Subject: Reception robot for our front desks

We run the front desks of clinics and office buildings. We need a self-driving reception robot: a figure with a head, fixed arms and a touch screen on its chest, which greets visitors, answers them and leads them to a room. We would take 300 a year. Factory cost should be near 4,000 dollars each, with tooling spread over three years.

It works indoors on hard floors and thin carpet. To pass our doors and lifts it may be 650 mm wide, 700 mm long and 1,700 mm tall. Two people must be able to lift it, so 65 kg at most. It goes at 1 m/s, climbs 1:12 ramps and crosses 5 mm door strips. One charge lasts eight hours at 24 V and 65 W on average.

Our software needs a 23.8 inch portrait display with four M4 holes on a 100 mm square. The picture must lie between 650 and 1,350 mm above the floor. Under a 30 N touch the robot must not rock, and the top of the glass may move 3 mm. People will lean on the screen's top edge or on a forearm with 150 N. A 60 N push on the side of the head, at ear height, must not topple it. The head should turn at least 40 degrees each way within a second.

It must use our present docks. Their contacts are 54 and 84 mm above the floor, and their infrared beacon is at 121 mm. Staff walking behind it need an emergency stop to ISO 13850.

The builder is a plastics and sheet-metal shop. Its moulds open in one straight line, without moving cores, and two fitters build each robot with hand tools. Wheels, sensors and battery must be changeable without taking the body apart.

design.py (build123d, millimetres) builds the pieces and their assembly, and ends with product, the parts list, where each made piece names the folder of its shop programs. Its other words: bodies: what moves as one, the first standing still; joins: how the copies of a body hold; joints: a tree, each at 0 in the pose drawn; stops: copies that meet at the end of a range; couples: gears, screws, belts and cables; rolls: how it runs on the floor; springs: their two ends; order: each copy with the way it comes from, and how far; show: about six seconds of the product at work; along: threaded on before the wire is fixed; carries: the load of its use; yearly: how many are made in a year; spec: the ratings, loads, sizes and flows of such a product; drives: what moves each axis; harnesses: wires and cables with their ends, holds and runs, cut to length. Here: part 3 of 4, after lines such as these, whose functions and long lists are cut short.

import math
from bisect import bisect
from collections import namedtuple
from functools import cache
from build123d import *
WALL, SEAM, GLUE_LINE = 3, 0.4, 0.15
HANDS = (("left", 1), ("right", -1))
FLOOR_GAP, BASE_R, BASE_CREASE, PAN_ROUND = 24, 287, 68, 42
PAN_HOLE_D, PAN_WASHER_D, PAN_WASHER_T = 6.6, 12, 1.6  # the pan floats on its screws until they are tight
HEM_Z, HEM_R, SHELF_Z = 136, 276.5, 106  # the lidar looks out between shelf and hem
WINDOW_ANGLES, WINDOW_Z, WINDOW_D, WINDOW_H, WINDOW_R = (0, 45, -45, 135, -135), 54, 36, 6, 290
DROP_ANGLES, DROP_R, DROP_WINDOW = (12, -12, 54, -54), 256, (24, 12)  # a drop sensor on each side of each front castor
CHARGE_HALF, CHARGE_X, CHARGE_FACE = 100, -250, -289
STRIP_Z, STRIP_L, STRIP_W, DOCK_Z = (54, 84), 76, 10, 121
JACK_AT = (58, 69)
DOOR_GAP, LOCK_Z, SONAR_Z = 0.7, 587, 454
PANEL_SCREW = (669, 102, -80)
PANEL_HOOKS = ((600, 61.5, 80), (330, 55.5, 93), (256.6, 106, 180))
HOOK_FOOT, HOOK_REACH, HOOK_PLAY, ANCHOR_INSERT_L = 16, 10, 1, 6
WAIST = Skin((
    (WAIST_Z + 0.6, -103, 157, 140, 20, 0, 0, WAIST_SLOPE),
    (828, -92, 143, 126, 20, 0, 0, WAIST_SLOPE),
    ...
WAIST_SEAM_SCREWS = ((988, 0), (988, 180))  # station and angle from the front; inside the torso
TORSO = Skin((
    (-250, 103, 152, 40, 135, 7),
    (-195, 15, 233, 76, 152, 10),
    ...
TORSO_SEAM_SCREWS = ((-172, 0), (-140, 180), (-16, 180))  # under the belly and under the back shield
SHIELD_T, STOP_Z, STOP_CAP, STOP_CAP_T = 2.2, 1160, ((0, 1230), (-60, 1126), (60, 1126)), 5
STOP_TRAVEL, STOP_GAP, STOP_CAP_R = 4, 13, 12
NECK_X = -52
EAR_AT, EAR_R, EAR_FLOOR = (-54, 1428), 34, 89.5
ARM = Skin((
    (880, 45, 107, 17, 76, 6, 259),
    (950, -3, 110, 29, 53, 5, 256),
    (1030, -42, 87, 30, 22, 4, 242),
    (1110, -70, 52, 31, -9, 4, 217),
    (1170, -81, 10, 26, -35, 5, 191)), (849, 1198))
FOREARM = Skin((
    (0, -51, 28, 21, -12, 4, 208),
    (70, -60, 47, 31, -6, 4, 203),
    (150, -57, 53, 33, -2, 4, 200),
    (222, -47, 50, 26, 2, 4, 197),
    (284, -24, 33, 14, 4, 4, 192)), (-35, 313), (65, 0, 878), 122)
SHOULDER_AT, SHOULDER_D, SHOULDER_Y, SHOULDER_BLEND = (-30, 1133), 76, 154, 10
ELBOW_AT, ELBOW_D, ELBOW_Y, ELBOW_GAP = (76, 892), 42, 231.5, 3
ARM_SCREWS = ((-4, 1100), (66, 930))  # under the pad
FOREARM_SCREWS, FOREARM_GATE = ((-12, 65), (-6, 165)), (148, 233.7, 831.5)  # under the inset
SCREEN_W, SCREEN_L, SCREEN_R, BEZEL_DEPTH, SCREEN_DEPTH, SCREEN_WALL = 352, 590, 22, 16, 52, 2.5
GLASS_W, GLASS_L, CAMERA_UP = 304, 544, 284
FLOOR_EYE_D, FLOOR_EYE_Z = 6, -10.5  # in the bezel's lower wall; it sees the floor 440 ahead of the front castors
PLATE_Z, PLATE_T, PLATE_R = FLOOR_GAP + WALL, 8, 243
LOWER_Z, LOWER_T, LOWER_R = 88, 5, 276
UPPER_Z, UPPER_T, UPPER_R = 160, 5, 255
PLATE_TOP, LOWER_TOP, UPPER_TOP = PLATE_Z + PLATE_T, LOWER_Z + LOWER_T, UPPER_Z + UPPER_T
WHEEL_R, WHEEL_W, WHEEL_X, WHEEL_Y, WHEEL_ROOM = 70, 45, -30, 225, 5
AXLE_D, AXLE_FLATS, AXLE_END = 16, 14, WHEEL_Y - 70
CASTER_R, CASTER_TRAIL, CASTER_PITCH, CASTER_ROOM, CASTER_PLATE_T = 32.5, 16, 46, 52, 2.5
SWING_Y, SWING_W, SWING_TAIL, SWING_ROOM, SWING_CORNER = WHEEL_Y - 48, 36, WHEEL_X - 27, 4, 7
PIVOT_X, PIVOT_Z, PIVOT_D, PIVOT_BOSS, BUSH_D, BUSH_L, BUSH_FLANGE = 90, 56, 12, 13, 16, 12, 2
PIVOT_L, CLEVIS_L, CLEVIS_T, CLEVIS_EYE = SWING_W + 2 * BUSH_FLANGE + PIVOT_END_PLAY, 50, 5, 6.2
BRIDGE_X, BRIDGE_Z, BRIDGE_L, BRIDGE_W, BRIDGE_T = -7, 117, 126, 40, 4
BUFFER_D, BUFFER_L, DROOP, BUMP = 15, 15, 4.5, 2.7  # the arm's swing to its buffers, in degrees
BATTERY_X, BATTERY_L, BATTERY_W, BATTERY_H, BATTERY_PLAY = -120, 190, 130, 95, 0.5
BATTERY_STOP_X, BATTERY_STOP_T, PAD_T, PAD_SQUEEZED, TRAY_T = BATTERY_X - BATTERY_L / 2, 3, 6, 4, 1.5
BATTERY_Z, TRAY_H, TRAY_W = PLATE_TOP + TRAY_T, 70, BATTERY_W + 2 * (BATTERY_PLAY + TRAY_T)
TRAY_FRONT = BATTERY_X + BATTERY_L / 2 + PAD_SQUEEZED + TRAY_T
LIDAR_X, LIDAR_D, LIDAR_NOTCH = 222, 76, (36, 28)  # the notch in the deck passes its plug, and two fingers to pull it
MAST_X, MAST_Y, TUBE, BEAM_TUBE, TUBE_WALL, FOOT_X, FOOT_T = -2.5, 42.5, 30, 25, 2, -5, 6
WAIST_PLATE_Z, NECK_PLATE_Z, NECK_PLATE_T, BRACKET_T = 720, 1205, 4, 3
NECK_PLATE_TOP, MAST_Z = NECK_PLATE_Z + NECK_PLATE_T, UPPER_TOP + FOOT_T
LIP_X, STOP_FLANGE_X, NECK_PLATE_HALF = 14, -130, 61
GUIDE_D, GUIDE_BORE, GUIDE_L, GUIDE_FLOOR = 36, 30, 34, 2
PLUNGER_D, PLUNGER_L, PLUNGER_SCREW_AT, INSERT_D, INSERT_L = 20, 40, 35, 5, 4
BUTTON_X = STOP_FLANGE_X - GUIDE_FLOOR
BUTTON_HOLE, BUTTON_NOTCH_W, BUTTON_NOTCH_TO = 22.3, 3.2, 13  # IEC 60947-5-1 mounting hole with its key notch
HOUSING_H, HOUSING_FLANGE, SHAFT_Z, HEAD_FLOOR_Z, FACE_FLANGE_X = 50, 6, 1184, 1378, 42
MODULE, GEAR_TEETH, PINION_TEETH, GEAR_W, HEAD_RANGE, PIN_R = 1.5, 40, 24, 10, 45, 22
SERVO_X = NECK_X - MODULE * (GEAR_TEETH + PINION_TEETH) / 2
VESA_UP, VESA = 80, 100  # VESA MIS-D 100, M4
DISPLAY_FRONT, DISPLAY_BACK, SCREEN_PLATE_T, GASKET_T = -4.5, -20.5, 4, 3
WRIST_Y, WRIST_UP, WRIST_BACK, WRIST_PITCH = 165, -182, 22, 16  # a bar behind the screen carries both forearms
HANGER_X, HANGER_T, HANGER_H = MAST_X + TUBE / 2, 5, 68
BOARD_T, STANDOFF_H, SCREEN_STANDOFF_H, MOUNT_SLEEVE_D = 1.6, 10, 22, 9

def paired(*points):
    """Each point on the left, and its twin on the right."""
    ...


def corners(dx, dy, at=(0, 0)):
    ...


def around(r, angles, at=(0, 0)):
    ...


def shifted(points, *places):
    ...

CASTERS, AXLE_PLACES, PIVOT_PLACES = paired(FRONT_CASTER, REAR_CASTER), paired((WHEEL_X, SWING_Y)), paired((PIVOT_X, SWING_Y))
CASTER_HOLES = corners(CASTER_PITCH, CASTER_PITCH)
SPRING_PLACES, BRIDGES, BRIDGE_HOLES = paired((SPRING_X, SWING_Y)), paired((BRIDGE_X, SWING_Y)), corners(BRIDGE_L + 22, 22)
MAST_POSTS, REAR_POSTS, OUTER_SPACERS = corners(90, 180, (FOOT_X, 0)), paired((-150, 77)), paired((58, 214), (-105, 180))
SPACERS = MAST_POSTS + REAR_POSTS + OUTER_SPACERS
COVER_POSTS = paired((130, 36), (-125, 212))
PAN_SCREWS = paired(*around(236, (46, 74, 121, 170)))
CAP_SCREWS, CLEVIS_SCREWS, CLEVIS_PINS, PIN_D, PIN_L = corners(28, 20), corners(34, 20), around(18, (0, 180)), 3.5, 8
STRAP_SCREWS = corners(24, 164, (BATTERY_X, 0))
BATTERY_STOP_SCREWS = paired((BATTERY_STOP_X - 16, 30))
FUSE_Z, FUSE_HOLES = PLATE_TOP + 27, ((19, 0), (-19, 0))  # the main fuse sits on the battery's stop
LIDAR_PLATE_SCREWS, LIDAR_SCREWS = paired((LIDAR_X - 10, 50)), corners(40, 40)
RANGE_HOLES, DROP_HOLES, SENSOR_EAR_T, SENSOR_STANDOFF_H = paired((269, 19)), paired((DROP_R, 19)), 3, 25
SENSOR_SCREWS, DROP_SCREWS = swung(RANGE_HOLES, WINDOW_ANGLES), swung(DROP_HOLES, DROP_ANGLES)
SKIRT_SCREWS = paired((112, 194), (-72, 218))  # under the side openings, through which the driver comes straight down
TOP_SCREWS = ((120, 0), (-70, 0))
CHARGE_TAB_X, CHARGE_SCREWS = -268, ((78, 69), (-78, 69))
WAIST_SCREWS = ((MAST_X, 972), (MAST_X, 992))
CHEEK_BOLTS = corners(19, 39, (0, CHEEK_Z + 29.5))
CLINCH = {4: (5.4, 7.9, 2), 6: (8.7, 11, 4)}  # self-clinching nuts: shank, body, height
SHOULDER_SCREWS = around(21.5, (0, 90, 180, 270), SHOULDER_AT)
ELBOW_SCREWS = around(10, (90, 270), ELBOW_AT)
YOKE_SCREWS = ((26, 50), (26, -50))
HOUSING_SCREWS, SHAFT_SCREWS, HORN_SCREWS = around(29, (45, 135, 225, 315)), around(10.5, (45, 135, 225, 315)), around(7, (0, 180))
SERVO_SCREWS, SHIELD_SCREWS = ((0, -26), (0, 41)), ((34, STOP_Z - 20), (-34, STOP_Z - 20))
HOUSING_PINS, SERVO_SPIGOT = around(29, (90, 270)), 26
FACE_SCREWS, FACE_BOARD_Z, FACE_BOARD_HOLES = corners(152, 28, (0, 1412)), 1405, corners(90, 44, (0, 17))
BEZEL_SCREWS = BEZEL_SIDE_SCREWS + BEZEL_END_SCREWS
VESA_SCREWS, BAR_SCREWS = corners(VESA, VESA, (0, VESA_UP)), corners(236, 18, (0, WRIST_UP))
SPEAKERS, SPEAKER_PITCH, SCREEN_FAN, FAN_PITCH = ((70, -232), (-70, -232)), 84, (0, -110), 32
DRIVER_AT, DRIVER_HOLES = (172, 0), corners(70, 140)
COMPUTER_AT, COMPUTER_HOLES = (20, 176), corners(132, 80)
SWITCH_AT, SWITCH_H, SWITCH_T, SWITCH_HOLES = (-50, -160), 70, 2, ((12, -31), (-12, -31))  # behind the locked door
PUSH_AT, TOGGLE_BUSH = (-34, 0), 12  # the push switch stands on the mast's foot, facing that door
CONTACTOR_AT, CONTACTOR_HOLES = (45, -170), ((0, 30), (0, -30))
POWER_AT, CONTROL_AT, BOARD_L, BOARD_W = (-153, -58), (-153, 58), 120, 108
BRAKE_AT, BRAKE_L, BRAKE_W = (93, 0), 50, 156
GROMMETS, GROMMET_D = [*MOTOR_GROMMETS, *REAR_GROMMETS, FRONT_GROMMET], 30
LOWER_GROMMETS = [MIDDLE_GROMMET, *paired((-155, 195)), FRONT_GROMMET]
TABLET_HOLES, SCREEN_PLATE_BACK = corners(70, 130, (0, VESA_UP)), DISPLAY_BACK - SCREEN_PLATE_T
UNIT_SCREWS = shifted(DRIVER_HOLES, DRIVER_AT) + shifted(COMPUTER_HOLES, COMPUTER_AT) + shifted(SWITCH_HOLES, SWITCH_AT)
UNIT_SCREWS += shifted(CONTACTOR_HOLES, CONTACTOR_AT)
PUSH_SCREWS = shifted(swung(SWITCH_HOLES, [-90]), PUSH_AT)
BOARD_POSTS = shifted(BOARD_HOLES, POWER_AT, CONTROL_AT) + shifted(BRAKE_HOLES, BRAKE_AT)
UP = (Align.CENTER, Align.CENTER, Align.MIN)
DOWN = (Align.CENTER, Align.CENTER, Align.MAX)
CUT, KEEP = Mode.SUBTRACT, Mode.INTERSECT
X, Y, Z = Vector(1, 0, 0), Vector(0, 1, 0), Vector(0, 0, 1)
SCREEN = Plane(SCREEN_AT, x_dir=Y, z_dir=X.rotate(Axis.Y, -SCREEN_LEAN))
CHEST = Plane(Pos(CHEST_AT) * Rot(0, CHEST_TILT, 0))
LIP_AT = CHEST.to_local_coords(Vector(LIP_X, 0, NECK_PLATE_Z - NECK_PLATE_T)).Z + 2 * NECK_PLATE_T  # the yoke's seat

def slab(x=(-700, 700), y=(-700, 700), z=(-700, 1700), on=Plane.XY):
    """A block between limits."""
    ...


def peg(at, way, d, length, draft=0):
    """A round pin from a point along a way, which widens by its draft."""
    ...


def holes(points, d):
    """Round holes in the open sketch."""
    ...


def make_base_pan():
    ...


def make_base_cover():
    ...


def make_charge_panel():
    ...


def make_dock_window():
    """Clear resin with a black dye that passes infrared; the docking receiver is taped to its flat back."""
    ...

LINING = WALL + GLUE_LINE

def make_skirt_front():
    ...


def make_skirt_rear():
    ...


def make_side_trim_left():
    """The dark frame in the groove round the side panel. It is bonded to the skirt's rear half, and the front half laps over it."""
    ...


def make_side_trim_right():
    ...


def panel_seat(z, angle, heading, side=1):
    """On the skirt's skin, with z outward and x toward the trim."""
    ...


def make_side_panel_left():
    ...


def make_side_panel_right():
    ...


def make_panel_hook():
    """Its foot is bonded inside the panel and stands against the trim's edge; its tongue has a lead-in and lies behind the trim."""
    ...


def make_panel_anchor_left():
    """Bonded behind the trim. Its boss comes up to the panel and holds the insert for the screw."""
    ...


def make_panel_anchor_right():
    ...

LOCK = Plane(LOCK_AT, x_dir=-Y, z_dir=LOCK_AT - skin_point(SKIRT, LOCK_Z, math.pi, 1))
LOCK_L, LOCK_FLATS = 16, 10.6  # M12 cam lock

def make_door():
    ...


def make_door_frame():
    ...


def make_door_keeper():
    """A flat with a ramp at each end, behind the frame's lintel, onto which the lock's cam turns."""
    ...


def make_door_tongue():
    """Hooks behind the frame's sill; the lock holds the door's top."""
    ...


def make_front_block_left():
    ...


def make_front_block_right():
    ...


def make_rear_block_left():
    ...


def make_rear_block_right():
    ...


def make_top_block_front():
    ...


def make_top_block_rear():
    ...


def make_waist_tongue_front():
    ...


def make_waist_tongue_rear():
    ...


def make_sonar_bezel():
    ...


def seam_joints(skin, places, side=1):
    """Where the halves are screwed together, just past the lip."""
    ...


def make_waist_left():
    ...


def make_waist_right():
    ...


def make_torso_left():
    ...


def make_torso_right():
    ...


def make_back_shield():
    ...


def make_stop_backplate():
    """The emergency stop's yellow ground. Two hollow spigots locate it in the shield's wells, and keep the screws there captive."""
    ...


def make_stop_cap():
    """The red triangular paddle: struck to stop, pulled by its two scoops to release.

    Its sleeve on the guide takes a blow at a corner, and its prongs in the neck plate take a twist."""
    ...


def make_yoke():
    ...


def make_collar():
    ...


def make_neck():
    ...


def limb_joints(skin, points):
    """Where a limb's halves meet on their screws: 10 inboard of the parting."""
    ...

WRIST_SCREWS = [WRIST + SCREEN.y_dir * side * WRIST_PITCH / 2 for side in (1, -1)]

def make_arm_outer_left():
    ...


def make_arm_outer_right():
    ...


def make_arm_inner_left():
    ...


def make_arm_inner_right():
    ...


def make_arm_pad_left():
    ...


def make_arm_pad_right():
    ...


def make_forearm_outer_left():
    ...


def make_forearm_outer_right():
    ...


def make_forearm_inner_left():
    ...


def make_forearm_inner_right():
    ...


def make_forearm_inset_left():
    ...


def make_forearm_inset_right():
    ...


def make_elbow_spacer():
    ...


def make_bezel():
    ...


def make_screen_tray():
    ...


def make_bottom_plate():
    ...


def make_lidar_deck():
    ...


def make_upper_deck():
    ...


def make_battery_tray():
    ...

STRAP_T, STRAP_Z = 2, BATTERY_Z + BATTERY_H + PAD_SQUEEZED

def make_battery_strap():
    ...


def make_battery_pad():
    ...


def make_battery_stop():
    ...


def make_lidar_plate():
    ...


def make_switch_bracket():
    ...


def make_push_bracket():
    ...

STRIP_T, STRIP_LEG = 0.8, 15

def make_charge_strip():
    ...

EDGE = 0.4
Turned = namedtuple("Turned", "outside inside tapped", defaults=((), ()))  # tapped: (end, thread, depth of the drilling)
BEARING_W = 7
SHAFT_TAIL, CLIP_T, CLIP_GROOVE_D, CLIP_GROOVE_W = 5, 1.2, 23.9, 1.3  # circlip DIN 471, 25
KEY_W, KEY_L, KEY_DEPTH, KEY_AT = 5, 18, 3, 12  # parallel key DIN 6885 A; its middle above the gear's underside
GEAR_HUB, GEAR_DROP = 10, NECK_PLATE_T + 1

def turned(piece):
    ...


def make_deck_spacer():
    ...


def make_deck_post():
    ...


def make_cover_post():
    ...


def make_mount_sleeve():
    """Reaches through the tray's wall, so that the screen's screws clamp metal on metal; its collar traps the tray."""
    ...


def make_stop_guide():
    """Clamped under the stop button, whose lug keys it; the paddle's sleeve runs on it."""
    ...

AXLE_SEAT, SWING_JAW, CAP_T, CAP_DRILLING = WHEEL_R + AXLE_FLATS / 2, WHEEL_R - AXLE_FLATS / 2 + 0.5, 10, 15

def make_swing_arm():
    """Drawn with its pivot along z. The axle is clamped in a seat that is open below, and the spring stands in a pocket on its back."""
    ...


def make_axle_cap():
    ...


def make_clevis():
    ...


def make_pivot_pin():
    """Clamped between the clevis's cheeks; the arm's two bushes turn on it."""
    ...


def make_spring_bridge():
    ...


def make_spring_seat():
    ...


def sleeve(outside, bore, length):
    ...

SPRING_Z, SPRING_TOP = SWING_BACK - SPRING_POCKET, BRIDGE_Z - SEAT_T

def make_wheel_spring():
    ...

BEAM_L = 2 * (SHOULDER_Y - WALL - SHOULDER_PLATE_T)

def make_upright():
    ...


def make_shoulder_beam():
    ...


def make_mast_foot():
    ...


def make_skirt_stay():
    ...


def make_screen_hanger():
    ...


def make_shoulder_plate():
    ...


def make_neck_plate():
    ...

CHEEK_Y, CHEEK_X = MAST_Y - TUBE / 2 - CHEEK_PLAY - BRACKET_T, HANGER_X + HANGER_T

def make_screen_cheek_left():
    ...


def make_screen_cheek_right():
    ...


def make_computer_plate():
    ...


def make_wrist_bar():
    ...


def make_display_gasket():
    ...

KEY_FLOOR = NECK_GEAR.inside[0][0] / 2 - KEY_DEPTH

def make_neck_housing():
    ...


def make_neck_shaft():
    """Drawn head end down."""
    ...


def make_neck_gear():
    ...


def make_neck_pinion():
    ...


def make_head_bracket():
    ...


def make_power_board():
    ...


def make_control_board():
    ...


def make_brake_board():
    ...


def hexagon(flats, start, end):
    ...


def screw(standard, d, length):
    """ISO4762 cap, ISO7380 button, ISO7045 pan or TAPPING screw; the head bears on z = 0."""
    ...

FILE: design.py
@cache
def nut(d, flats, high, collar=0):
    with BuildPart() as part:
        add(hexagon(flats, 0, high))
        if collar:
            Cylinder(0.45 * flats, high + collar, align=UP)
        Cylinder(d / 2, high + collar, align=UP, mode=CUT)
    return part.part


@cache
def standoff(d, flats, length, stud):
    with BuildPart() as part:
        add(hexagon(flats, 0, length))
        Cylinder(d / 2, stud, align=DOWN)
        add(peg((0, 0, length), -Z, d, 2 * d), mode=CUT)
    return part.part


@cache
def clinch_nut(d):
    shank, across, high = CLINCH[d]
    with BuildPart() as part:
        Cylinder(across / 2, high, align=UP)
        Cylinder(shank / 2, 0.9, align=DOWN)
        Hole(d / 2)
    return part.part


@cache
def chamfered_round(d, length):
    """A pin."""
    with BuildPart() as part:
        Cylinder(d / 2, length, align=UP)
        chamfer(part.edges().filter_by(GeomType.CIRCLE), EDGE)
    return part.part


def set_screw(length):
    with BuildPart() as grub:
        Cylinder(2, length, align=DOWN)
        add(hexagon(2, -2, 0), mode=CUT)
    return grub.part


def heat_set_insert(length):
    with BuildPart() as insert:
        Cylinder(INSERT_D / 2, length, align=DOWN)
        Hole(2)
    return insert.part


def make_gear_key():
    with BuildPart() as key:
        with BuildSketch():
            SlotOverall(KEY_L, KEY_W)
        extrude(amount=KEY_W)
    return key.part


def make_circlip():
    with BuildPart() as clip:
        with BuildSketch():
            with Locations((-0.6, 0)):
                Circle(CLIP_GROOVE_D / 2 + 2.4)
            with Locations((CLIP_GROOVE_D / 2 + 1.4, 0)):
                RectangleRounded(6, 11, 1.5)
                Rectangle(8, 2, mode=CUT)
            holes(paired((CLIP_GROOVE_D / 2 + 2.2, 3.2)), 2)
            Circle(CLIP_GROOVE_D / 2, mode=CUT)
        extrude(amount=-CLIP_T)
    return clip.part


def make_pivot_bush():
    return turned(Turned(((22, BUSH_FLANGE), (BUSH_D + 0.04, BUSH_L - BUSH_FLANGE)), ((PIVOT_D, BUSH_L),)))


def make_bump_stop():
    with BuildPart() as buffer:
        Cylinder(BUFFER_D / 2, BUFFER_L, align=UP)
        Cylinder(2, 10, align=DOWN)
    return buffer.part


def make_grommet():
    with BuildPart() as grommet:
        with Locations((0, 0, -2), (0, 0, UPPER_T)):
            Cylinder(GROMMET_D / 2 + 2, 2, align=UP)
        Cylinder(GROMMET_D / 2, UPPER_T, align=UP)
        Cylinder(GROMMET_D / 2 - 2, 20, mode=CUT)
    return grommet.part

# ---------------------------------------------------------------- bought units
# Sockets: plug, middle of the mouth, the way the plug comes out, the way from pin 1; in the unit's own frame.
PLUGS = {"XT60": (15.5, 8.2, 8), "MR30": (11.7, 5.5, 6), "RJ45": (13.5, 13, 13), "USB-A": (16, 8, 12), "DF13 2x15": (20.4, 4.5, 2.8),
         "JST VH 2": (7.9, 8.5, 7), "JST XH 3": (9.8, 5.7, 5), "JST XH 8": (22.3, 5.7, 5), "JST SH 4": (5, 2.8, 2.5),
         **{f"JST PH {n}": (2 * n + 1.8, 4.5, 4.5) for n in (2, 3, 4, 5, 6)}}
SOCKETS = {
    "Battery": {"out": ("XT60", (-BATTERY_L / 2, -10, 72), -X, Y)},
    "Motor driver": {"left": ("MR30", (-25, 52, 32), Z, Y), "left encoder": ("JST XH 8", (-25, 26, 32), Z, Y),
                     "right": ("MR30", (-25, -52, 32), Z, Y), "right encoder": ("JST XH 8", (-25, -26, 32), Z, Y),
                     "supply": ("XT60", (28, -48, 32), Z, X), "can": ("JST XH 3", (28, 52, 32), Z, X)},
    "Navigation computer": {"supply": ("JST VH 2", (-60, 8, 20), -X, Y), "serial": ("JST PH 3", (-60, -10, 20), -X, Y),
                            "lidar": ("USB-A", (60, -22, 20), X, Y), "network": ("RJ45", (-42, -38, 40), Z, X),
                            "fan": ("JST PH 2", (-45, 25, 40), Z, Y)},
    "Lidar": {"out": ("JST PH 4", (-LIDAR_D / 2, 0, 10), -X, Y)},
    "Range sensor": {"out": ("JST PH 3", (RANGE_HOLES[0][0], 0, 0), Z, Y)},
    "Drop sensor": {"out": ("JST PH 3", (DROP_R - 6, 0, -10), -X, Y)},
    "Floor sensor": {"out": ("JST SH 4", (0, 2.5, -4), -Z, X)},
    "Sonar": {"out": ("JST PH 4", (0, 0, -9), -Z, X)},
    "Dock receiver": {"out": ("JST PH 5", (5, 30, 0), Y, Z)},
    "Neck servo": {"bus": ("JST XH 3", (0, 35, 24), Y, X)},
    "Screen computer": {"supply": ("JST VH 2", (0, -16, -24), -Z, X), "network": ("RJ45", (0, 12, -24), -Z, X),
                        "panel": ("DF13 2x15", (-42, -16, -12), -X, Y), "touch": ("JST PH 6", (-42, 18, -12), -X, Y),
                        "camera": ("JST PH 4", (-10, 60, -10), Y, X), "microphones": ("JST PH 4", (14, 60, -10), Y, X),
                        "speakers": ("JST PH 4", (20, -60, -12), -Y, X), "fan": ("JST PH 2", (-8, -60, -12), -Y, X),
                        "floor": ("JST SH 4", (6, -60, -8), -Y, X)},
    "Display": {"panel": ("DF13 2x15", (-105, VESA_UP - 16, DISPLAY_BACK - 8), X, Y),
                "touch": ("JST PH 6", (-105, VESA_UP + 18, DISPLAY_BACK - 8), X, Y)},
    "Camera": {"out": ("JST SH 4", (-12, -1, -6), -Z, X)},
    "Microphone array": {"out": ("JST SH 4", (36, -2, -3), -Z, X)}}


def sockets(unit):
    """Sinks a unit's sockets, each with its row of contacts, into the open part."""
    for plug, at, out, row in SOCKETS[unit].values():
        wide, high, deep = PLUGS[plug]
        mouth = Plane(at, row, out)
        add(slab((-wide / 2 - 0.2, wide / 2 + 0.2), (-high / 2 - 0.2, high / 2 + 0.2), (-deep, 0), mouth), mode=CUT)
        add(slab((-wide / 3, wide / 3), (-high / 12, high / 12), (-deep, -1), mouth))


STATOR_R, STATOR_W = 50, 28


def make_motor_axle():
    """The hub motor's stator and axle; z runs outward from the wheel's middle."""
    end, shoulder = AXLE_END - WHEEL_Y, SWING_Y + SWING_W / 2 + 1 - WHEEL_Y
    with BuildPart() as axle:
        add(peg((0, 0, end), Z, AXLE_D, 20 - end))
        add([slab(y=(side * AXLE_FLATS / 2, side * AXLE_D), z=(end, shoulder)) for side in (1, -1)], mode=CUT)
        with BuildSketch():
            Circle(STATOR_R)
            with PolarLocations(STATOR_R, 27):
                Rectangle(28, 3, mode=CUT)
        extrude(amount=STATOR_W / 2, both=True)
    return axle.part


def make_motor_wheel():
    with BuildPart() as wheel:
        Cylinder(WHEEL_R, WHEEL_W)
        fillet(wheel.edges().filter_by(GeomType.CIRCLE), 8)
        for side in (1, -1):
            with BuildSketch(Plane.XY.offset(side * WHEEL_W / 2)):
                Circle(54)
                Circle(22, mode=CUT)
            extrude(amount=2, both=True, mode=CUT)
            with BuildSketch(Plane.XY.offset(side * 7)):
                Circle(WHEEL_R + 1)
                Circle(WHEEL_R - 2, mode=CUT)
            extrude(amount=1, both=True, mode=CUT)
        Cylinder(STATOR_R + 0.5, STATOR_W + 2, mode=CUT)
        add(peg((0, 0, 20.1), -Z, AXLE_D + 0.1, WHEEL_W), mode=CUT)
    return wheel.part


CASTER_AXLE = Vector(-CASTER_TRAIL, 0, CASTER_R - LOWER_Z)


def make_caster_plate():
    with BuildPart() as plate:
        with BuildSketch():
            RectangleRounded(60, 60, 6)
            holes(CASTER_HOLES, 5.5)
        extrude(amount=-CASTER_PLATE_T)
        Cylinder(20, 8, align=DOWN)
        Cylinder(5, 14, align=DOWN)
    return plate.part


def make_caster_fork():
    with BuildPart() as fork:
        add(peg((0, 0, -8.1), -Z, 42, 6))
        with BuildSketch(Plane.XZ.offset(11), Plane.XZ.offset(-13.5)):
            Polygon((-15, -12), (CASTER_AXLE.X - 7, CASTER_AXLE.Z - 6), (CASTER_AXLE.X + 6, CASTER_AXLE.Z - 6), (15, -12), align=None)
        extrude(amount=2.5)
        add(peg(CASTER_AXLE - Y * 15, Y, 6, 30))
        Cylinder(5.05, 15, align=DOWN, mode=CUT)
    return fork.part


def make_caster_wheel():
    with BuildPart() as wheel:
        Cylinder(CASTER_R, 21.6)
        fillet(wheel.edges().filter_by(GeomType.CIRCLE), 4)
        Hole(3.05)
    return wheel.part


def make_battery():
    with BuildPart() as pack:
        Box(BATTERY_L, BATTERY_W, BATTERY_H, align=UP)
        fillet(pack.edges(), 6)
        sockets("Battery")
    return pack.part


def make_lidar():
    with BuildPart() as lidar:
        Cylinder(LIDAR_D / 2, 19, align=UP)
        Cylinder(LIDAR_D / 2 - 2, 41, align=UP)
        fillet(lidar.edges().sort_by(Axis.Z)[-1], 4)
        add([peg((x, y, 0), Z, 3, 6) for x, y in LIDAR_SCREWS], mode=CUT)
        sockets("Lidar")
    return lidar.part


def infrared_sensor(name, fixings):
    """Drawn about the robot's axis, hanging by its two ears from z = 0."""
    r, pitch = fixings[0][0], 2 * fixings[0][1]
    with BuildPart() as sensor:
        with BuildSketch():
            with Locations((r, 0)):
                SlotCenterToCenter(pitch, 7, rotation=90)
            holes(fixings, 3.4)
        extrude(amount=-SENSOR_EAR_T)
        add(slab((r - 6, r + 6), (-15, 15), (-14, 0)))
        sockets(name)
    return sensor.part


def make_range_sensor():
    return infrared_sensor("Range sensor", RANGE_HOLES)


def make_drop_sensor():
    return infrared_sensor("Drop sensor", DROP_HOLES)


def make_floor_sensor():
    with BuildPart() as sensor:
        add([slab((-10, 10), (0, 5), (-4, 4)), peg((0, 0, 0), -Y, FLOOR_EYE_D - 0.4, 2)])
        sockets("Floor sensor")
    return sensor.part


def make_sonar():
    with BuildPart() as sonar:
        Box(42, 19, 1.6, align=DOWN)
        Box(14, 8, 9, align=DOWN)
        with Locations((11, 0), (-11, 0)):
            Cylinder(8, 17, align=UP)
        sockets("Sonar")
    return sonar.part


def make_dock_receiver():
    with BuildPart() as receiver:
        add(slab((0, 10), (-30, 30), (-7.5, 7.5)))
        sockets("Dock receiver")
    return receiver.part


def footed_case(length, width, height, fixings):
    """A case on a 2 mm flange, in the open part."""
    with BuildSketch() as flange:
        RectangleRounded(max(length, 2 * max(x for x, _ in fixings) + 12), max(width, 2 * max(y for _, y in fixings) + 12), 3)
        holes(fixings, 4.5)
    with BuildSketch() as case:
        RectangleRounded(length, width, 3)
    extrude(flange.sketch, 2)
    extrude(case.sketch, height)


def make_motor_driver():
    with BuildPart() as driver:
        footed_case(97, 128, 32, DRIVER_HOLES)
        with Locations((2, 0, 32)), GridLocations(0, 7, 1, 11):
            Box(26, 3, 4, mode=CUT)
        sockets("Motor driver")
    return driver.part


COMPUTER_FAN, COMPUTER_FAN_PITCH = (20, 0), 50


def make_navigation_computer():
    with BuildPart() as computer:
        footed_case(120, 104, 40, COMPUTER_HOLES)
        with Locations((*COMPUTER_FAN, 40)), GridLocations(6, 0, 7, 1):
            Box(3.5, 104, 16, mode=CUT)
        add([peg((x, y, 40), -Z, 3, 7) for x, y in corners(COMPUTER_FAN_PITCH, COMPUTER_FAN_PITCH, COMPUTER_FAN)], mode=CUT)
        sockets("Navigation computer")
    return computer.part


def fan(size, thickness, pitch):
    with BuildPart() as unit:
        with BuildSketch():
            RectangleRounded(size, size, 3)
            holes([(0, 0)], size - 3)
            Circle(size / 4)
            with PolarLocations(size * 0.36, 7):
                Rectangle(size * 0.27, 2, rotation=15)
            holes(corners(pitch, pitch), 3.4)
        extrude(amount=thickness)
    return unit.part


CONTACTOR_STUDS, STUD_L, LUG_T = ((-12, 0, 52), (12, 0, 52)), 10, 0.8
FUSE_LEADS, FUSE_EAR_T = ((7, 0, 14), (-7, 0, 14)), 4


def make_fuse_holder():
    with BuildPart() as holder:
        with BuildSketch():
            SlotCenterToCenter(2 * FUSE_HOLES[0][0], 9)
            holes(FUSE_HOLES, 3.4)
        extrude(amount=FUSE_EAR_T)
        Box(28, 26, 14, align=UP)
    return holder.part


def make_contactor():
    with BuildPart() as contactor:
        footed_case(44, 44, 52, CONTACTOR_HOLES)
        Box(2, 30, 62, align=UP)
        add([peg(at, Z, 5, STUD_L) for at in CONTACTOR_STUDS])
    return contactor.part


def make_terminal_boot():
    """Grips the stud's end and covers nut and lug; the wire leaves through its snout."""
    with BuildPart() as boot:
        Cylinder(8.5, STUD_L + 2, align=UP)
        add(slab((-6.5, 6.5), (0, 26), (0, 9.5)))
        add([peg((0, 0, 0), Z, 14, 6), peg((0, 0, 0), Z, 4.8, STUD_L), slab((-5, 5), (4.5, 26), (0, 8))], mode=CUT)
    return boot.part


TOGGLE_DEPTH, TOGGLE_ROWS, TOGGLE_POLES = 22, 20, 9


def make_push_switch():
    """Its four poles lie side by side along x; z = 0 is the face under the bracket."""
    with BuildPart() as switch:
        Box(4 * TOGGLE_POLES, 32, TOGGLE_DEPTH, align=DOWN)
        Cylinder(TOGGLE_BUSH / 2, 11, align=UP)
        add(peg((0, 0, 9), Z.rotate(Axis.X, 10), 3.5, 18, 2))
        with Locations((0, 0, -TOGGLE_DEPTH)), GridLocations(TOGGLE_POLES, TOGGLE_ROWS, 4, 2):
            Box(0.8, 4.8, 7, align=DOWN)
    return switch.part


SWITCH_TABS = ((0, 8, -18), (0, -8, -18))


def make_main_switch():
    with BuildPart() as switch:
        Box(25, 31, 2, align=UP)
        Box(22, 28, 18, align=DOWN)
        with BuildSketch(Plane.YZ):
            Polygon((-12, 2), (12, 2), (12, 2.5), (-12, 5.5), align=None)
        extrude(amount=9, both=True)
        with BuildSketch(Plane.YZ):
            Polygon((-14, -10), (14, -10), (14.7, -SWITCH_T - 0.1), (-14.7, -SWITCH_T - 0.1), align=None)
        extrude(amount=5, both=True)
        with Locations(*SWITCH_TABS):
            Box(6.3, 0.8, 9, align=DOWN)
    return switch.part


def make_charge_socket():
    with BuildPart() as socket:
        Cylinder(5, 2, align=UP)
        Cylinder(4, 8, align=DOWN)
        Cylinder(3.25, 13, align=DOWN)
        add(peg((0, 0, 2), -Z, 5.6, 9), mode=CUT)
        Cylinder(1, 8, align=DOWN)
    return socket.part


def make_stop_button():
    with BuildPart() as button:
        Cylinder(14.5, 8, align=UP)
        Cylinder(11, 14, align=DOWN)
        Cylinder(10, 32, align=DOWN)
        add(slab((0.1 - BUTTON_NOTCH_W / 2, BUTTON_NOTCH_W / 2 - 0.1), (0.3 - BUTTON_NOTCH_TO, 0), (-5, 0)))
        add(peg((0, 0, 2 - STOP_TRAVEL), Z, PLUNGER_D + 0.1, 20), mode=CUT)
        with Locations((0, 0, -32)), GridLocations(5, 0, 4, 1):
            Box(0.5, 2.8, 6, align=DOWN)
    return button.part


def make_stop_plunger():
    with BuildPart() as plunger:
        add(peg((0, 0, 2), Z, PLUNGER_D, PLUNGER_L - 2))
        add(slab((PLUNGER_D / 2 - 1, PLUNGER_D), z=(PLUNGER_SCREW_AT - 2.1, PLUNGER_SCREW_AT + 2.1)), mode=CUT)
    return plunger.part


def make_neck_servo():
    with BuildPart() as servo:
        add([slab((-12.3, 12.3), (-10, 35), (0, 35)), slab((-9, 9), (-31, 46), (0, 4)), peg((0, 0, 4), -Z, SERVO_SPIGOT - 0.1, 7)])
        add(peg((0, 0, 0), -Z, 21, 3), mode=CUT)
        add([peg((x, y, 0), Z, 3, 4) for x, y in SERVO_SCREWS] + [peg((0, 0, 0), Z, 6.1, 6.1)], mode=CUT)
        sockets("Neck servo")
    return servo.part


def make_servo_horn():
    with BuildPart() as horn:
        add([peg((0, 0, -0.1), -Z, 20, GEAR_DROP - 0.1), peg((0, 0, 6), -Z, 5.95, GEAR_DROP + 9)])
        add([peg((x, y, 0), -Z, 3, GEAR_DROP) for x, y in HORN_SCREWS], mode=CUT)
    return horn.part


def make_display():
    with BuildPart() as display:
        add(slab((-GLASS_W / 2 - 5, GLASS_W / 2 + 5), (-GLASS_L / 2 - 5, GLASS_L / 2 + 5), (DISPLAY_BACK, DISPLAY_FRONT)))
        add(slab((-135, -105), (VESA_UP - 50, VESA_UP + 50), (DISPLAY_BACK - 12, DISPLAY_BACK)))
        add([peg((x, y, DISPLAY_BACK), Z, 4, 8) for x, y in VESA_SCREWS], mode=CUT)
        sockets("Display")
    return display.part


def make_screen_computer():
    with BuildPart() as computer:
        Box(84, 140, 2.6, align=DOWN)
        Box(84, 120, 24, align=DOWN)
        with Locations((26, 0, -24), (-26, 0, -24)), GridLocations(6, 0, 4, 1):
            Box(3, 120, 12, mode=CUT)
        add([peg((x, y - VESA_UP, 0), -Z, 3.4, 3) for x, y in TABLET_HOLES], mode=CUT)
        sockets("Screen computer")
    return computer.part


def make_camera():
    with BuildPart() as camera:
        Box(40, 7, 6, align=DOWN)
        Cylinder(3.4, SCREEN_WALL - 0.3, align=UP)
        sockets("Camera")
    return camera.part


def make_microphone_array():
    with BuildPart() as bar:
        add(slab((-60, 60), (-4, 0), (-3, 3)))
        sockets("Microphone array")
    return bar.part


def make_speaker():
    with BuildPart() as speaker:
        with BuildSketch():
            SlotOverall(SPEAKER_PITCH + 10, 10)
            holes([(SPEAKER_PITCH / 2, 0), (-SPEAKER_PITCH / 2, 0)], 3.4)
        extrude(amount=2)
        add(slab((-35, 35), (-15, 15), (-7.5, 10)))
    return speaker.part


def make_door_lock():
    with BuildPart() as lock:
        Cylinder(6, LOCK_L - 0.1, align=DOWN)
        Box(LOCK_FLATS, 20, 2 * LOCK_L, mode=KEEP)
        Cylinder(8.5, 2, align=UP)
        add([peg((0, 0, 0), Z, 11.1, 2), peg((0, 0, 0), -Z, 9.1, LOCK_L)], mode=CUT)
    return lock.part


def make_lock_plug():
    with BuildPart() as plug:
        add([peg((0, 0, 0.1), Z, 11, 1.9), peg((0, 0, 1), -Z, 9, LOCK_L + 2.9)])
        add([slab((side * 3.5, side * 6), z=(-30, -LOCK_L)) for side in (1, -1)], mode=CUT)
        Box(1.5, 7, 10, mode=CUT)
        add(peg((0, 0, -LOCK_L - 2), Z, 4, 8), mode=CUT)
    return plug.part


def make_lock_cam():
    with BuildPart() as cam:
        add(slab((-8, 8), (-9, 55), (-LOCK_L - 2, -LOCK_L)))
        add(peg((0, 0, 0), -Z, 9.05, 20) & slab((-3.52, 3.52)), mode=CUT)
    return cam.part


# ---------------------------------------------------------------- places
HERE = Location()


def facing(at, way, x_dir=None):
    return Plane(Vector(at), x_dir=x_dir, z_dir=way).location


def standing(points, z):
    return [Pos(x, y, z) for x, y in points]


def hanging(points, z):
    return [Pos(x, y, z) * Rot(180, 0, 0) for x, y in points]


def sideways(points, way=1):
    """Places on the left and then on the right, with z pointing outward (way 1) or inward (way -1)."""
    return [facing((x, side * y, z), Y * side * way, X) for side in (1, -1) for x, y, z in points]


def across(points, y):
    return [(x, y, z) for x, z in points]


def at_both_ends(places, reach):
    """Places at that reach to each side of the given ones along their z, pointing outward."""
    return [place * Rot(turn, 0, 0) * Pos(0, 0, reach) for place in places for turn in (0, 180)]


def on_screen(places):
    return [SCREEN.location * place for place in places]


WHEELS = sideways([(WHEEL_X, WHEEL_Y, WHEEL_R)])
CAP_Z = WHEEL_R - AXLE_FLATS / 2 - CAP_T
PIVOTS = [facing((PIVOT_X, side * SWING_Y, PIVOT_Z), -Y, X) for _, side in HANDS]
RANGE_Z = LOWER_Z - SENSOR_STANDOFF_H
HOOK_SEATS, ANCHOR_SEATS = ([panel_seat(*at, side).location for _, side in HANDS for at in places] for places in (PANEL_HOOKS, [PANEL_SCREW]))
BOARD_Z, TRAY_BOSS_Z = UPPER_TOP + STANDOFF_H, SCREEN_WALL - SCREEN_DEPTH + 8
BEARINGS = [Pos(NECK_X, 0, z) for z in (NECK_PLATE_TOP, NECK_PLATE_TOP + HOUSING_H - BEARING_W)]
HORN = Pos(SERVO_X, 0, NECK_PLATE_TOP) * Rot(0, 0, 180 / PINION_TEETH)
FACE_BOARD = facing((FACE_FLANGE_X + STANDOFF_H, 0, FACE_BOARD_Z), X, Y)
SEAM_JOINTS = seam_joints(WAIST, WAIST_SEAM_SCREWS) + seam_joints(TORSO, TORSO_SEAM_SCREWS)
EAR_BOARDS = sideways(across([EAR_AT], EAR_FLOOR + 2.5))
UNITS = {
    "Battery-1": Pos(BATTERY_X, 0, BATTERY_Z),
    "Motor driver-1": Pos(*DRIVER_AT, UPPER_TOP),
    "Navigation computer-1": Pos(*COMPUTER_AT, UPPER_TOP),
    "Computer fan-1": Pos(*COMPUTER_AT, UPPER_TOP) * Pos(*COMPUTER_FAN, 40),
    "Fuse holder-1": facing((BATTERY_STOP_X - BATTERY_STOP_T, 0, FUSE_Z), -X, Y),
    "Contactor-1": Pos(*CONTACTOR_AT, UPPER_TOP),
    "Main switch-1": Pos(*SWITCH_AT, UPPER_TOP + SWITCH_H) * Rot(0, 0, 90),
    "Push switch-1": Pos(*PUSH_AT, MAST_Z + SWITCH_H - SWITCH_T) * Rot(0, 0, -90),
    "Charge socket-1": facing((CHARGE_FACE, *JACK_AT), -X, Y),
    "Dock receiver-1": Pos(-262, 0, DOCK_Z),
    "Lidar-1": Pos(LIDAR_X, 0, LOWER_Z),
    "Sonar-1": facing((214, 0, SONAR_Z), X, Y),
    "Stop button-1": facing((BUTTON_X, 0, STOP_Z), -X, Y),
    "Neck servo-1": Pos(SERVO_X, 0, NECK_PLATE_TOP),
    "Display-1": SCREEN.location,
    "Screen computer-1": SCREEN.location * Pos(0, VESA_UP, SCREEN_PLATE_BACK),
    "Camera-1": SCREEN.location * Pos(0, CAMERA_UP, -SCREEN_WALL),
    "Microphone array-1": SCREEN.location * Pos(0, SCREEN_L / 2 - SCREEN_WALL - 0.3, -12),
    "Floor sensor-1": SCREEN.location * Pos(0, SCREEN_WALL + 0.4 - SCREEN_L / 2, FLOOR_EYE_Z),
    "Screen fan-1": SCREEN.location * Pos(*SCREEN_FAN, TRAY_BOSS_Z),
    **{f"Speaker-{k}": SCREEN.location * Pos(*at, TRAY_BOSS_Z) for k, at in enumerate(SPEAKERS, 1)},
    **{f"Drop sensor-{k}": Pos(0, 0, LOWER_Z) * Rot(0, 0, angle) for k, angle in enumerate(DROP_ANGLES, 1)},
    **{f"Range sensor-{k}": Pos(0, 0, RANGE_Z) * Rot(0, 0, angle) for k, angle in enumerate(WINDOW_ANGLES, 1)}}

if __name__ == "__main__":
    def at_each(places, piece):
        return [place * piece for place in places]

    assembly = Compound(children=[
        Pos(0, 0, PLATE_Z) * make_bottom_plate(),  # Bottom plate-1
        *at_each(standing(SPACERS, PLATE_TOP), make_deck_spacer()),  # Deck spacer
        *at_each(hanging(SPACERS, PLATE_Z), screw("ISO7380", 8, 80)),  # Deck bolt
        Pos(0, 0, LOWER_Z) * make_lidar_deck(),  # Lidar deck-1
        *at_each(standing(OUTER_SPACERS, LOWER_TOP), nut(8, 13, 6.8, 2.4)),  # Deck nut
        *at_each(standing(MAST_POSTS + REAR_POSTS, LOWER_TOP), make_deck_post()),  # Deck post
        *at_each(WHEELS, make_motor_axle()),  # Motor axle
        *at_each(WHEELS, make_motor_wheel()),  # Motor wheel
        *at_each(standing(AXLE_PLACES, CAP_Z), make_axle_cap()),  # Axle cap
        *at_each(hanging(shifted(CAP_SCREWS, *AXLE_PLACES), CAP_Z), screw("ISO4762", 5, 20)),  # Cap screw
        *at_each(PIVOTS, make_swing_arm()),  # Swing arm
        *at_each(at_both_ends(PIVOTS, -SWING_W / 2 - BUSH_FLANGE), make_pivot_bush()),  # Pivot bush
        *at_each([at * Pos(0, 0, -PIVOT_L / 2) for at in PIVOTS], make_pivot_pin()),  # Pivot pin
        *at_each(at_both_ends(PIVOTS, PIVOT_L / 2 + CLEVIS_T), screw("ISO7380", 6, 16)),  # Pivot screw
        *at_each(standing(PIVOT_PLACES, PLATE_TOP), make_clevis()),  # Clevis
        *at_each(standing(shifted(CLEVIS_PINS, *PIVOT_PLACES), PLATE_TOP - PIN_L / 2), chamfered_round(PIN_D, PIN_L)),  # Clevis pin
        *at_each(hanging(shifted(CLEVIS_SCREWS, *PIVOT_PLACES), PLATE_Z), screw("ISO7380", 5, 12)),  # Clevis screw
        *at_each(standing(SPRING_PLACES, SPRING_Z), make_wheel_spring()),  # Wheel spring
        *at_each([at * Rot(0, 0, -90) for at in standing(BRIDGES, BRIDGE_Z)], make_spring_bridge()),  # Spring bridge
        *at_each(standing(shifted(BRIDGE_HOLES, *BRIDGES), LOWER_TOP + BRIDGE_T), screw("ISO4762", 5, 20)),  # Bridge screw
        *at_each(hanging(SPRING_PLACES, BRIDGE_Z), make_spring_seat()),  # Spring seat
        *at_each(standing(SPRING_PLACES, BRIDGE_Z + BRIDGE_T), screw("ISO7380", 4, 12)),  # Seat screw
        *at_each(hanging(AXLE_PLACES, BRIDGE_Z) + standing(SPRING_PLACES, PLATE_TOP), make_bump_stop()),  # Bump stop
        *at_each(standing(CASTERS, LOWER_Z), make_caster_plate()),  # Caster plate
        *at_each(standing(CASTERS, LOWER_Z), make_caster_fork()),  # Caster fork
        *at_each([at * facing(CASTER_AXLE, Y) for at in standing(CASTERS, LOWER_Z)], make_caster_wheel()),  # Caster wheel
        *at_each(hanging(shifted(CASTER_HOLES, *CASTERS), LOWER_Z - CASTER_PLATE_T), screw("ISO7380", 5, 8)),  # Caster screw
        *at_each(hanging(SENSOR_SCREWS, LOWER_Z), standoff(3, 5.5, SENSOR_STANDOFF_H, 5)),  # Sensor standoff
        *at_each([UNITS[f"Range sensor-{k + 1}"] for k in range(len(WINDOW_ANGLES))], make_range_sensor()),  # Range sensor
        *at_each([UNITS[f"Drop sensor-{k + 1}"] for k in range(len(DROP_ANGLES))], make_drop_sensor()),  # Drop sensor
        *at_each(hanging(SENSOR_SCREWS, RANGE_Z - SENSOR_EAR_T) + hanging(DROP_SCREWS, LOWER_Z - SENSOR_EAR_T), screw("ISO7045", 3, 8)),  # Sensor screw
        *at_each(standing(COVER_POSTS, LOWER_TOP), make_cover_post()),  # Cover post
        *at_each(hanging(COVER_POSTS, LOWER_Z), screw("ISO7380", 4, 12)),  # Post screw
        Pos(LIDAR_X, 0, LOWER_Z - BRACKET_T) * make_lidar_plate(),  # Lidar plate-1
        UNITS["Lidar-1"] * make_lidar(),  # Lidar-1
        *at_each(hanging(shifted(LIDAR_SCREWS, (LIDAR_X, 0)), LOWER_Z - BRACKET_T), screw("ISO7045", 3, 8)),  # Lidar screw
        *at_each(hanging(LIDAR_PLATE_SCREWS, LOWER_Z - BRACKET_T), screw("ISO7380", 4, 8)),  # Lidar plate screw
        Pos(0, 0, PLATE_TOP) * make_battery_tray(),  # Battery tray-1
        UNITS["Battery-1"] * make_battery(),  # Battery-1
        *at_each([Pos(BATTERY_X, 0, STRAP_Z - PAD_T), facing((TRAY_FRONT - TRAY_T, 0, BATTERY_Z + BATTERY_H / 2), -X, Z)], make_battery_pad()),  # Battery pad
        Pos(BATTERY_X, 0, STRAP_Z) * make_battery_strap(),  # Battery strap-1
        *at_each(standing(STRAP_SCREWS, LOWER_TOP + STRAP_T), screw("ISO7380", 4, 6)),  # Strap screw
        Pos(0, 0, BATTERY_Z) * make_battery_stop(),  # Battery stop-1
        *at_each(standing(BATTERY_STOP_SCREWS, BATTERY_Z + BATTERY_STOP_T), screw("ISO4762", 3, 10)),  # Battery stop screw
        UNITS["Fuse holder-1"] * make_fuse_holder(),  # Fuse holder-1
        *at_each([UNITS["Fuse holder-1"] * at for at in standing(FUSE_HOLES, FUSE_EAR_T)], screw("ISO7045", 3, 6)),  # Fuse screw
        HERE * make_charge_panel(),  # Charge panel-1
        *at_each([facing((CHARGE_FACE - STRIP_T, 0, z), X, Y) for z in STRIP_Z], make_charge_strip()),  # Charge strip
        UNITS["Charge socket-1"] * make_charge_socket(),  # Charge socket-1
        facing((CHARGE_FACE + WALL, *JACK_AT), X) * nut(8, 13, 4),  # Socket nut-1
        HERE * make_dock_window(),  # Dock window-1
        UNITS["Dock receiver-1"] * make_dock_receiver(),  # Dock receiver-1
        *at_each([facing((CHARGE_TAB_X - WALL, y, z), -X) for y, z in CHARGE_SCREWS], screw("ISO7380", 4, 8)),  # Panel screw
        HERE * make_base_pan(),  # Base pan-1
        *at_each(hanging(PAN_SCREWS, FLOOR_GAP), sleeve(PAN_WASHER_D, 4.3, PAN_WASHER_T)),  # Pan washer
        *at_each(hanging(PAN_SCREWS, FLOOR_GAP - PAN_WASHER_T), screw("ISO7380", 4, 10)),  # Pan screw
        HERE * make_base_cover(),  # Base cover-1
        *at_each(standing(COVER_POSTS, HEM_Z), screw("ISO7380", 4, 12)),  # Cover screw
        Pos(0, 0, UPPER_Z) * make_upper_deck(),  # Upper deck-1
        *at_each(standing(GROMMETS, UPPER_Z) + standing(LOWER_GROMMETS, LOWER_Z), make_grommet()),  # Grommet
        *at_each(standing(REAR_POSTS, UPPER_TOP), screw("ISO7380", 8, 20)),  # Deck screw
        UNITS["Motor driver-1"] * make_motor_driver(),  # Motor driver-1
        UNITS["Navigation computer-1"] * make_navigation_computer(),  # Navigation computer-1
        UNITS["Computer fan-1"] * fan(60, 15, COMPUTER_FAN_PITCH),  # Computer fan-1
        *at_each([UNITS["Computer fan-1"] * at for at in standing(corners(COMPUTER_FAN_PITCH, COMPUTER_FAN_PITCH), 15)], screw("ISO7045", 3, 20)),  # Fan screw
        Pos(*SWITCH_AT, UPPER_TOP + SWITCH_H - SWITCH_T) * make_switch_bracket(),  # Switch bracket-1
        UNITS["Main switch-1"] * make_main_switch(),  # Main switch-1
        UNITS["Contactor-1"] * make_contactor(),  # Contactor-1
        *at_each([UNITS["Contactor-1"] * Pos(x, y, z + LUG_T) for x, y, z in CONTACTOR_STUDS], nut(5, 8, 4.7)),  # Terminal nut
        *at_each([UNITS["Contactor-1"] * Pos(at) for at in CONTACTOR_STUDS], make_terminal_boot()),  # Terminal boot
        *at_each(standing(UNIT_SCREWS, UPPER_TOP + 2), screw("ISO7380", 4, 8)),  # Unit screw
        *at_each(standing(BOARD_POSTS, UPPER_TOP), standoff(3, 5.5, STANDOFF_H, 5)),  # Board standoff
        Pos(*POWER_AT, BOARD_Z) * make_power_board(),  # Power board-1
        Pos(*CONTROL_AT, BOARD_Z) * make_control_board(),  # Control board-1
        Pos(*BRAKE_AT, BOARD_Z) * make_brake_board(),  # Brake board-1
        *at_each(standing(BOARD_POSTS, BOARD_Z + BOARD_T), screw("ISO7045", 3, 6)),  # Board screw
        Pos(0, 0, UPPER_TOP) * make_mast_foot(),  # Mast foot-1
        *at_each([Pos(MAST_X, MAST_Y, MAST_Z), Pos(MAST_X, -MAST_Y, MAST_Z) * Rot(0, 0, 180)], make_upright()),  # Upright
        Pos(0, 0, WAIST_PLATE_Z) * make_skirt_stay(),  # Skirt stay-1
        facing((HANGER_X, 0, 0), X, Y) * make_screen_hanger(),  # Screen hanger-1
        facing((SHOULDER_AT[0], -BEAM_L / 2, SHOULDER_AT[1]), Y, X) * make_shoulder_beam(),  # Shoulder beam-1
        *at_each(sideways(across([SHOULDER_AT], BEAM_L / 2)), make_shoulder_plate()),  # Shoulder plate
        Pos(0, 0, NECK_PLATE_Z) * make_neck_plate(),  # Neck plate-1
        *at_each(standing(MAST_POSTS, MAST_Z), screw("ISO4762", 8, 25)),  # Mast bolt
        UNITS["Push switch-1"] * make_push_bracket(),  # Push bracket-1
        UNITS["Push switch-1"] * make_push_switch(),  # Push switch-1
        UNITS["Push switch-1"] * Pos(0, 0, SWITCH_T) * nut(12, 15, 3),  # Switch nut-1
        *at_each(standing(PUSH_SCREWS, MAST_Z + SWITCH_T), screw("ISO7380", 4, 6)),  # Bracket screw
        Pos(NECK_X, 0, NECK_PLATE_TOP) * make_neck_housing(),  # Neck housing-1
        *at_each(BEARINGS, sleeve(37, 29.2, BEARING_W)),  # Bearing outer
        *at_each(BEARINGS, sleeve(28.8, 25, BEARING_W)),  # Bearing inner
        *at_each(standing(shifted(HOUSING_SCREWS, (NECK_X, 0)), NECK_PLATE_TOP + HOUSING_FLANGE), screw("ISO4762", 4, 10)),  # Housing screw

        *at_each(standing(shifted(HOUSING_PINS, (NECK_X, 0)), NECK_PLATE_Z + 0.5), chamfered_round(PIN_D, PIN_L)),  # Housing pin
        Pos(NECK_X, 0, HEAD_FLOOR_Z) * Rot(180, 0, 0) * make_neck_shaft(),  # Neck shaft-1
        Pos(NECK_X, 0, SHAFT_Z) * make_neck_gear(),  # Neck gear-1
        Pos(NECK_X + PIN_R, 0, SHAFT_Z + GEAR_HUB + 2) * chamfered_round(4, 12),  # Stop pin-1
        facing((NECK_X + KEY_FLOOR, 0, SHAFT_Z + KEY_AT), X, Z) * make_gear_key(),  # Gear key-1
        Pos(NECK_X, 0, SHAFT_Z) * make_circlip(),  # Circlip-1
        UNITS["Neck servo-1"] * make_neck_servo(),  # Neck servo-1
        HORN * make_servo_horn(),  # Servo horn-1
        *at_each(hanging(shifted(SERVO_SCREWS, (SERVO_X, 0)), NECK_PLATE_Z), screw("ISO7045", 3, 8)),  # Servo screw
        HORN * Pos(0, 0, -GEAR_DROP - GEAR_W) * make_neck_pinion(),  # Neck pinion-1
        *at_each([HORN * at for at in hanging(HORN_SCREWS, -GEAR_DROP - GEAR_W)], screw("ISO4762", 3, 14)),  # Pinion screw
        facing((STOP_FLANGE_X, 0, STOP_Z), -X, Z) * make_stop_guide(),  # Stop guide-1
        UNITS["Stop button-1"] * make_stop_button(),  # Stop button-1
        UNITS["Stop button-1"] * make_stop_plunger(),  # Stop plunger-1
        facing((STOP_FLANGE_X + NECK_PLATE_T, 0, STOP_Z), X) * nut(22, 26, 4),  # Button nut-1
        HERE * make_skirt_rear(),  # Skirt rear-1
        HERE * make_door_frame(),  # Door frame-1
        HERE * make_door_keeper(),  # Door keeper-1
        HERE * make_door(),  # Door-1
        HERE * make_door_tongue(),  # Door tongue-1
        LOCK.location * make_door_lock(),  # Door lock-1
        LOCK.location * make_lock_plug(),  # Lock plug-1
        LOCK.location * Pos(0, 0, -WALL - 3.3) * nut(12, 15, 3),  # Lock nut-1
        LOCK.location * make_lock_cam(),  # Lock cam-1
        LOCK.location * Pos(0, 0, -LOCK_L - 2) * Rot(180, 0, 0) * screw("ISO7380", 4, 6),  # Cam screw-1
        HERE * make_skirt_front(),  # Skirt front-1
        HERE * make_sonar_bezel(),  # Sonar bezel-1
        UNITS["Sonar-1"] * make_sonar(),  # Sonar-1
        HERE * make_rear_block_left(),  # Rear block left-1
        HERE * make_rear_block_right(),  # Rear block right-1
        HERE * make_front_block_left(),  # Front block left-1
        HERE * make_front_block_right(),  # Front block right-1
        HERE * make_side_trim_left(),  # Side trim left-1
        HERE * make_side_trim_right(),  # Side trim right-1
        HERE * make_side_panel_left(),  # Side panel left-1
        HERE * make_side_panel_right(),  # Side panel right-1
        *at_each([seat * Pos(0, 0, -LINING - 0.1) for seat in HOOK_SEATS], make_panel_hook()),  # Panel hook
        HERE * make_panel_anchor_left(),  # Panel anchor left-1
        HERE * make_panel_anchor_right(),  # Panel anchor right-1
        *at_each([seat * Pos(0, 0, -LINING) for seat in ANCHOR_SEATS], heat_set_insert(ANCHOR_INSERT_L)),  # Anchor insert
        *at_each(ANCHOR_SEATS, screw("ISO7380", 4, 10)),  # Anchor screw
        HERE * make_top_block_front(),  # Top block front-1
        HERE * make_top_block_rear(),  # Top block rear-1
        HERE * make_waist_tongue_front(),  # Waist tongue front-1
        HERE * make_waist_tongue_rear(),  # Waist tongue rear-1
        *at_each(standing(SKIRT_SCREWS, UPPER_TOP + 4), screw("ISO7380", 4, 10)),  # Skirt screw
        *at_each(standing(TOP_SCREWS, WAIST_PLATE_Z + BRACKET_T + 4), screw("ISO7380", 4, 10)),  # Stay screw
        HERE * make_yoke(),  # Yoke-1
        *at_each([CHEST.location * at for at in standing(YOKE_SCREWS, LIP_AT + WALL)], screw("ISO7380", 4, 8)),  # Yoke screw
        HERE * make_collar(),  # Collar-1
        HERE * make_neck(),  # Neck-1
        SCREEN.location * make_bezel(),  # Bezel-1
        SCREEN.location * Pos(0, 0, -SCREEN_WALL - GASKET_T) * make_display_gasket(),  # Display gasket-1
        UNITS["Display-1"] * make_display(),  # Display-1
        UNITS["Camera-1"] * make_camera(),  # Camera-1
        UNITS["Microphone array-1"] * make_microphone_array(),  # Microphone array-1
        UNITS["Floor sensor-1"] * make_floor_sensor(),  # Floor sensor-1
        SCREEN.location * Pos(0, 0, SCREEN_PLATE_BACK) * make_computer_plate(),  # Computer plate-1
        *at_each(on_screen(hanging(VESA_SCREWS, SCREEN_PLATE_BACK)), standoff(4, 7, SCREEN_STANDOFF_H, 8)),  # Screen standoff
        UNITS["Screen computer-1"] * make_screen_computer(),  # Screen computer-1
        *at_each(on_screen(hanging(TABLET_HOLES, SCREEN_PLATE_BACK - 2.6)), screw("ISO7045", 3, 6)),  # Computer screw
        SCREEN.location * make_screen_tray(),  # Screen tray-1
        *at_each(on_screen(standing(VESA_SCREWS, -SCREEN_DEPTH)), make_mount_sleeve()),  # Mount sleeve
        *at_each([UNITS["Speaker-1"], UNITS["Speaker-2"]], make_speaker()),  # Speaker
        *at_each(on_screen(standing(shifted(around(SPEAKER_PITCH / 2, (0, 180)), *SPEAKERS), TRAY_BOSS_Z + 2)), screw("TAPPING", 2.9, 9.5)),  # Speaker screw
        UNITS["Screen fan-1"] * fan(40, 10, FAN_PITCH),  # Screen fan-1
        *at_each(on_screen(standing(corners(FAN_PITCH, FAN_PITCH, SCREEN_FAN), TRAY_BOSS_Z + 10)), screw("TAPPING", 2.9, 16)),  # Screen fan screw
        *at_each(on_screen(hanging(BEZEL_SCREWS, -BEZEL_DEPTH - SCREEN_WALL)), screw("TAPPING", 2.9, 13)),  # Bezel screw
        SCREEN.location * Pos(0, WRIST_UP, -SCREEN_DEPTH) * Rot(180, 0, 0) * make_wrist_bar(),  # Wrist bar-1
        *at_each(on_screen(hanging(BAR_SCREWS, -SCREEN_DEPTH - BRACKET_T)), screw("TAPPING", 3.9, 13)),  # Bar screw
        *at_each(sideways([at - Y * BRACKET_T for at in WRIST_SCREWS], -1), clinch_nut(4)),  # Wrist nut
        *at_each(sideways([at + Y * WALL for at in WRIST_SCREWS]), screw("ISO7380", 4, 10)),  # Wrist screw
        facing((0, CHEEK_Y, 0), Y, Z) * make_screen_cheek_left(),  # Screen cheek left-1
        facing((0, -CHEEK_Y, 0), -Y, -Z) * make_screen_cheek_right(),  # Screen cheek right-1
        *at_each(on_screen(hanging(VESA_SCREWS, -SCREEN_DEPTH - BRACKET_T)), screw("ISO7380", 4, 16)),  # Mount screw
        *at_each([facing((HANGER_X, y, z), -X) for y, z in CHEEK_BOLTS], screw("ISO4762", 6, 16)),  # Cheek bolt
        *at_each([facing((CHEEK_X + BRACKET_T, y, z), X) for y, z in CHEEK_BOLTS], clinch_nut(6)),  # Cheek nut
        HERE * make_waist_left(),  # Waist left-1
        HERE * make_waist_right(),  # Waist right-1
        HERE * make_torso_left(),  # Torso left-1
        HERE * make_torso_right(),  # Torso right-1
        *at_each(sideways(across(WAIST_SCREWS, MAST_Y + TUBE / 2 + 2.5)), screw("TAPPING", 3.9, 13)),  # Waist screw
        *at_each([facing(at - Y * 2.5, -Y) for at in SEAM_JOINTS], screw("TAPPING", 2.9, 13)),  # Seam screw
        HERE * make_back_shield(),  # Back shield-1
        *at_each([facing((STOP_FLANGE_X - WALL, y, z), -X) for y, z in SHIELD_SCREWS], screw("ISO7380", 4, 8)),  # Shield screw
        HERE * make_stop_backplate(),  # Stop backplate-1
        HERE * make_stop_cap(),  # Stop cap-1
        facing((BUTTON_X - PLUNGER_SCREW_AT, GUIDE_BORE / 2 - 0.8, STOP_Z), Y) * heat_set_insert(INSERT_L),  # Paddle insert-1
        facing((BUTTON_X - PLUNGER_SCREW_AT, PLUNGER_D / 2 + 4, STOP_Z), Y) * set_screw(5),  # Paddle screw-1
        HERE * make_arm_inner_left(),  # Arm inner left-1
        HERE * make_arm_inner_right(),  # Arm inner right-1
        HERE * make_arm_outer_left(),  # Arm outer left-1
        HERE * make_arm_outer_right(),  # Arm outer right-1
        HERE * make_arm_pad_left(),  # Arm pad left-1
        HERE * make_arm_pad_right(),  # Arm pad right-1
        HERE * make_forearm_inner_left(),  # Forearm inner left-1
        HERE * make_forearm_inner_right(),  # Forearm inner right-1
        HERE * make_forearm_outer_left(),  # Forearm outer left-1
        HERE * make_forearm_outer_right(),  # Forearm outer right-1
        HERE * make_forearm_inset_left(),  # Forearm inset left-1
        HERE * make_forearm_inset_right(),  # Forearm inset right-1
        *at_each(sideways(across([ELBOW_AT], ELBOW_Y)), make_elbow_spacer()),  # Elbow spacer
        *at_each(sideways(across(ELBOW_SCREWS, ELBOW_Y + ELBOW_GAP + WALL)), screw("TAPPING", 3.9, 19)),  # Elbow screw
        *at_each(sideways(across(SHOULDER_SCREWS, SHOULDER_Y + WALL)), screw("ISO7380", 5, 12)),  # Shoulder screw
        *at_each(sideways([at + Y * 2.5 for at in limb_joints(ARM, ARM_SCREWS)]), screw("TAPPING", 3.9, 13)),  # Arm screw
        *at_each(sideways([at + Y * 2.5 for at in limb_joints(FOREARM, FOREARM_SCREWS)]), screw("TAPPING", 3.9, 13)),  # Forearm screw
        Pos(0, 0, HEAD_FLOOR_Z) * make_head_bracket(),  # Head bracket-1
        *at_each(standing(shifted(SHAFT_SCREWS, (NECK_X, 0)), HEAD_FLOOR_Z + BRACKET_T), screw("ISO4762", 3, 10)),  # Shaft screw
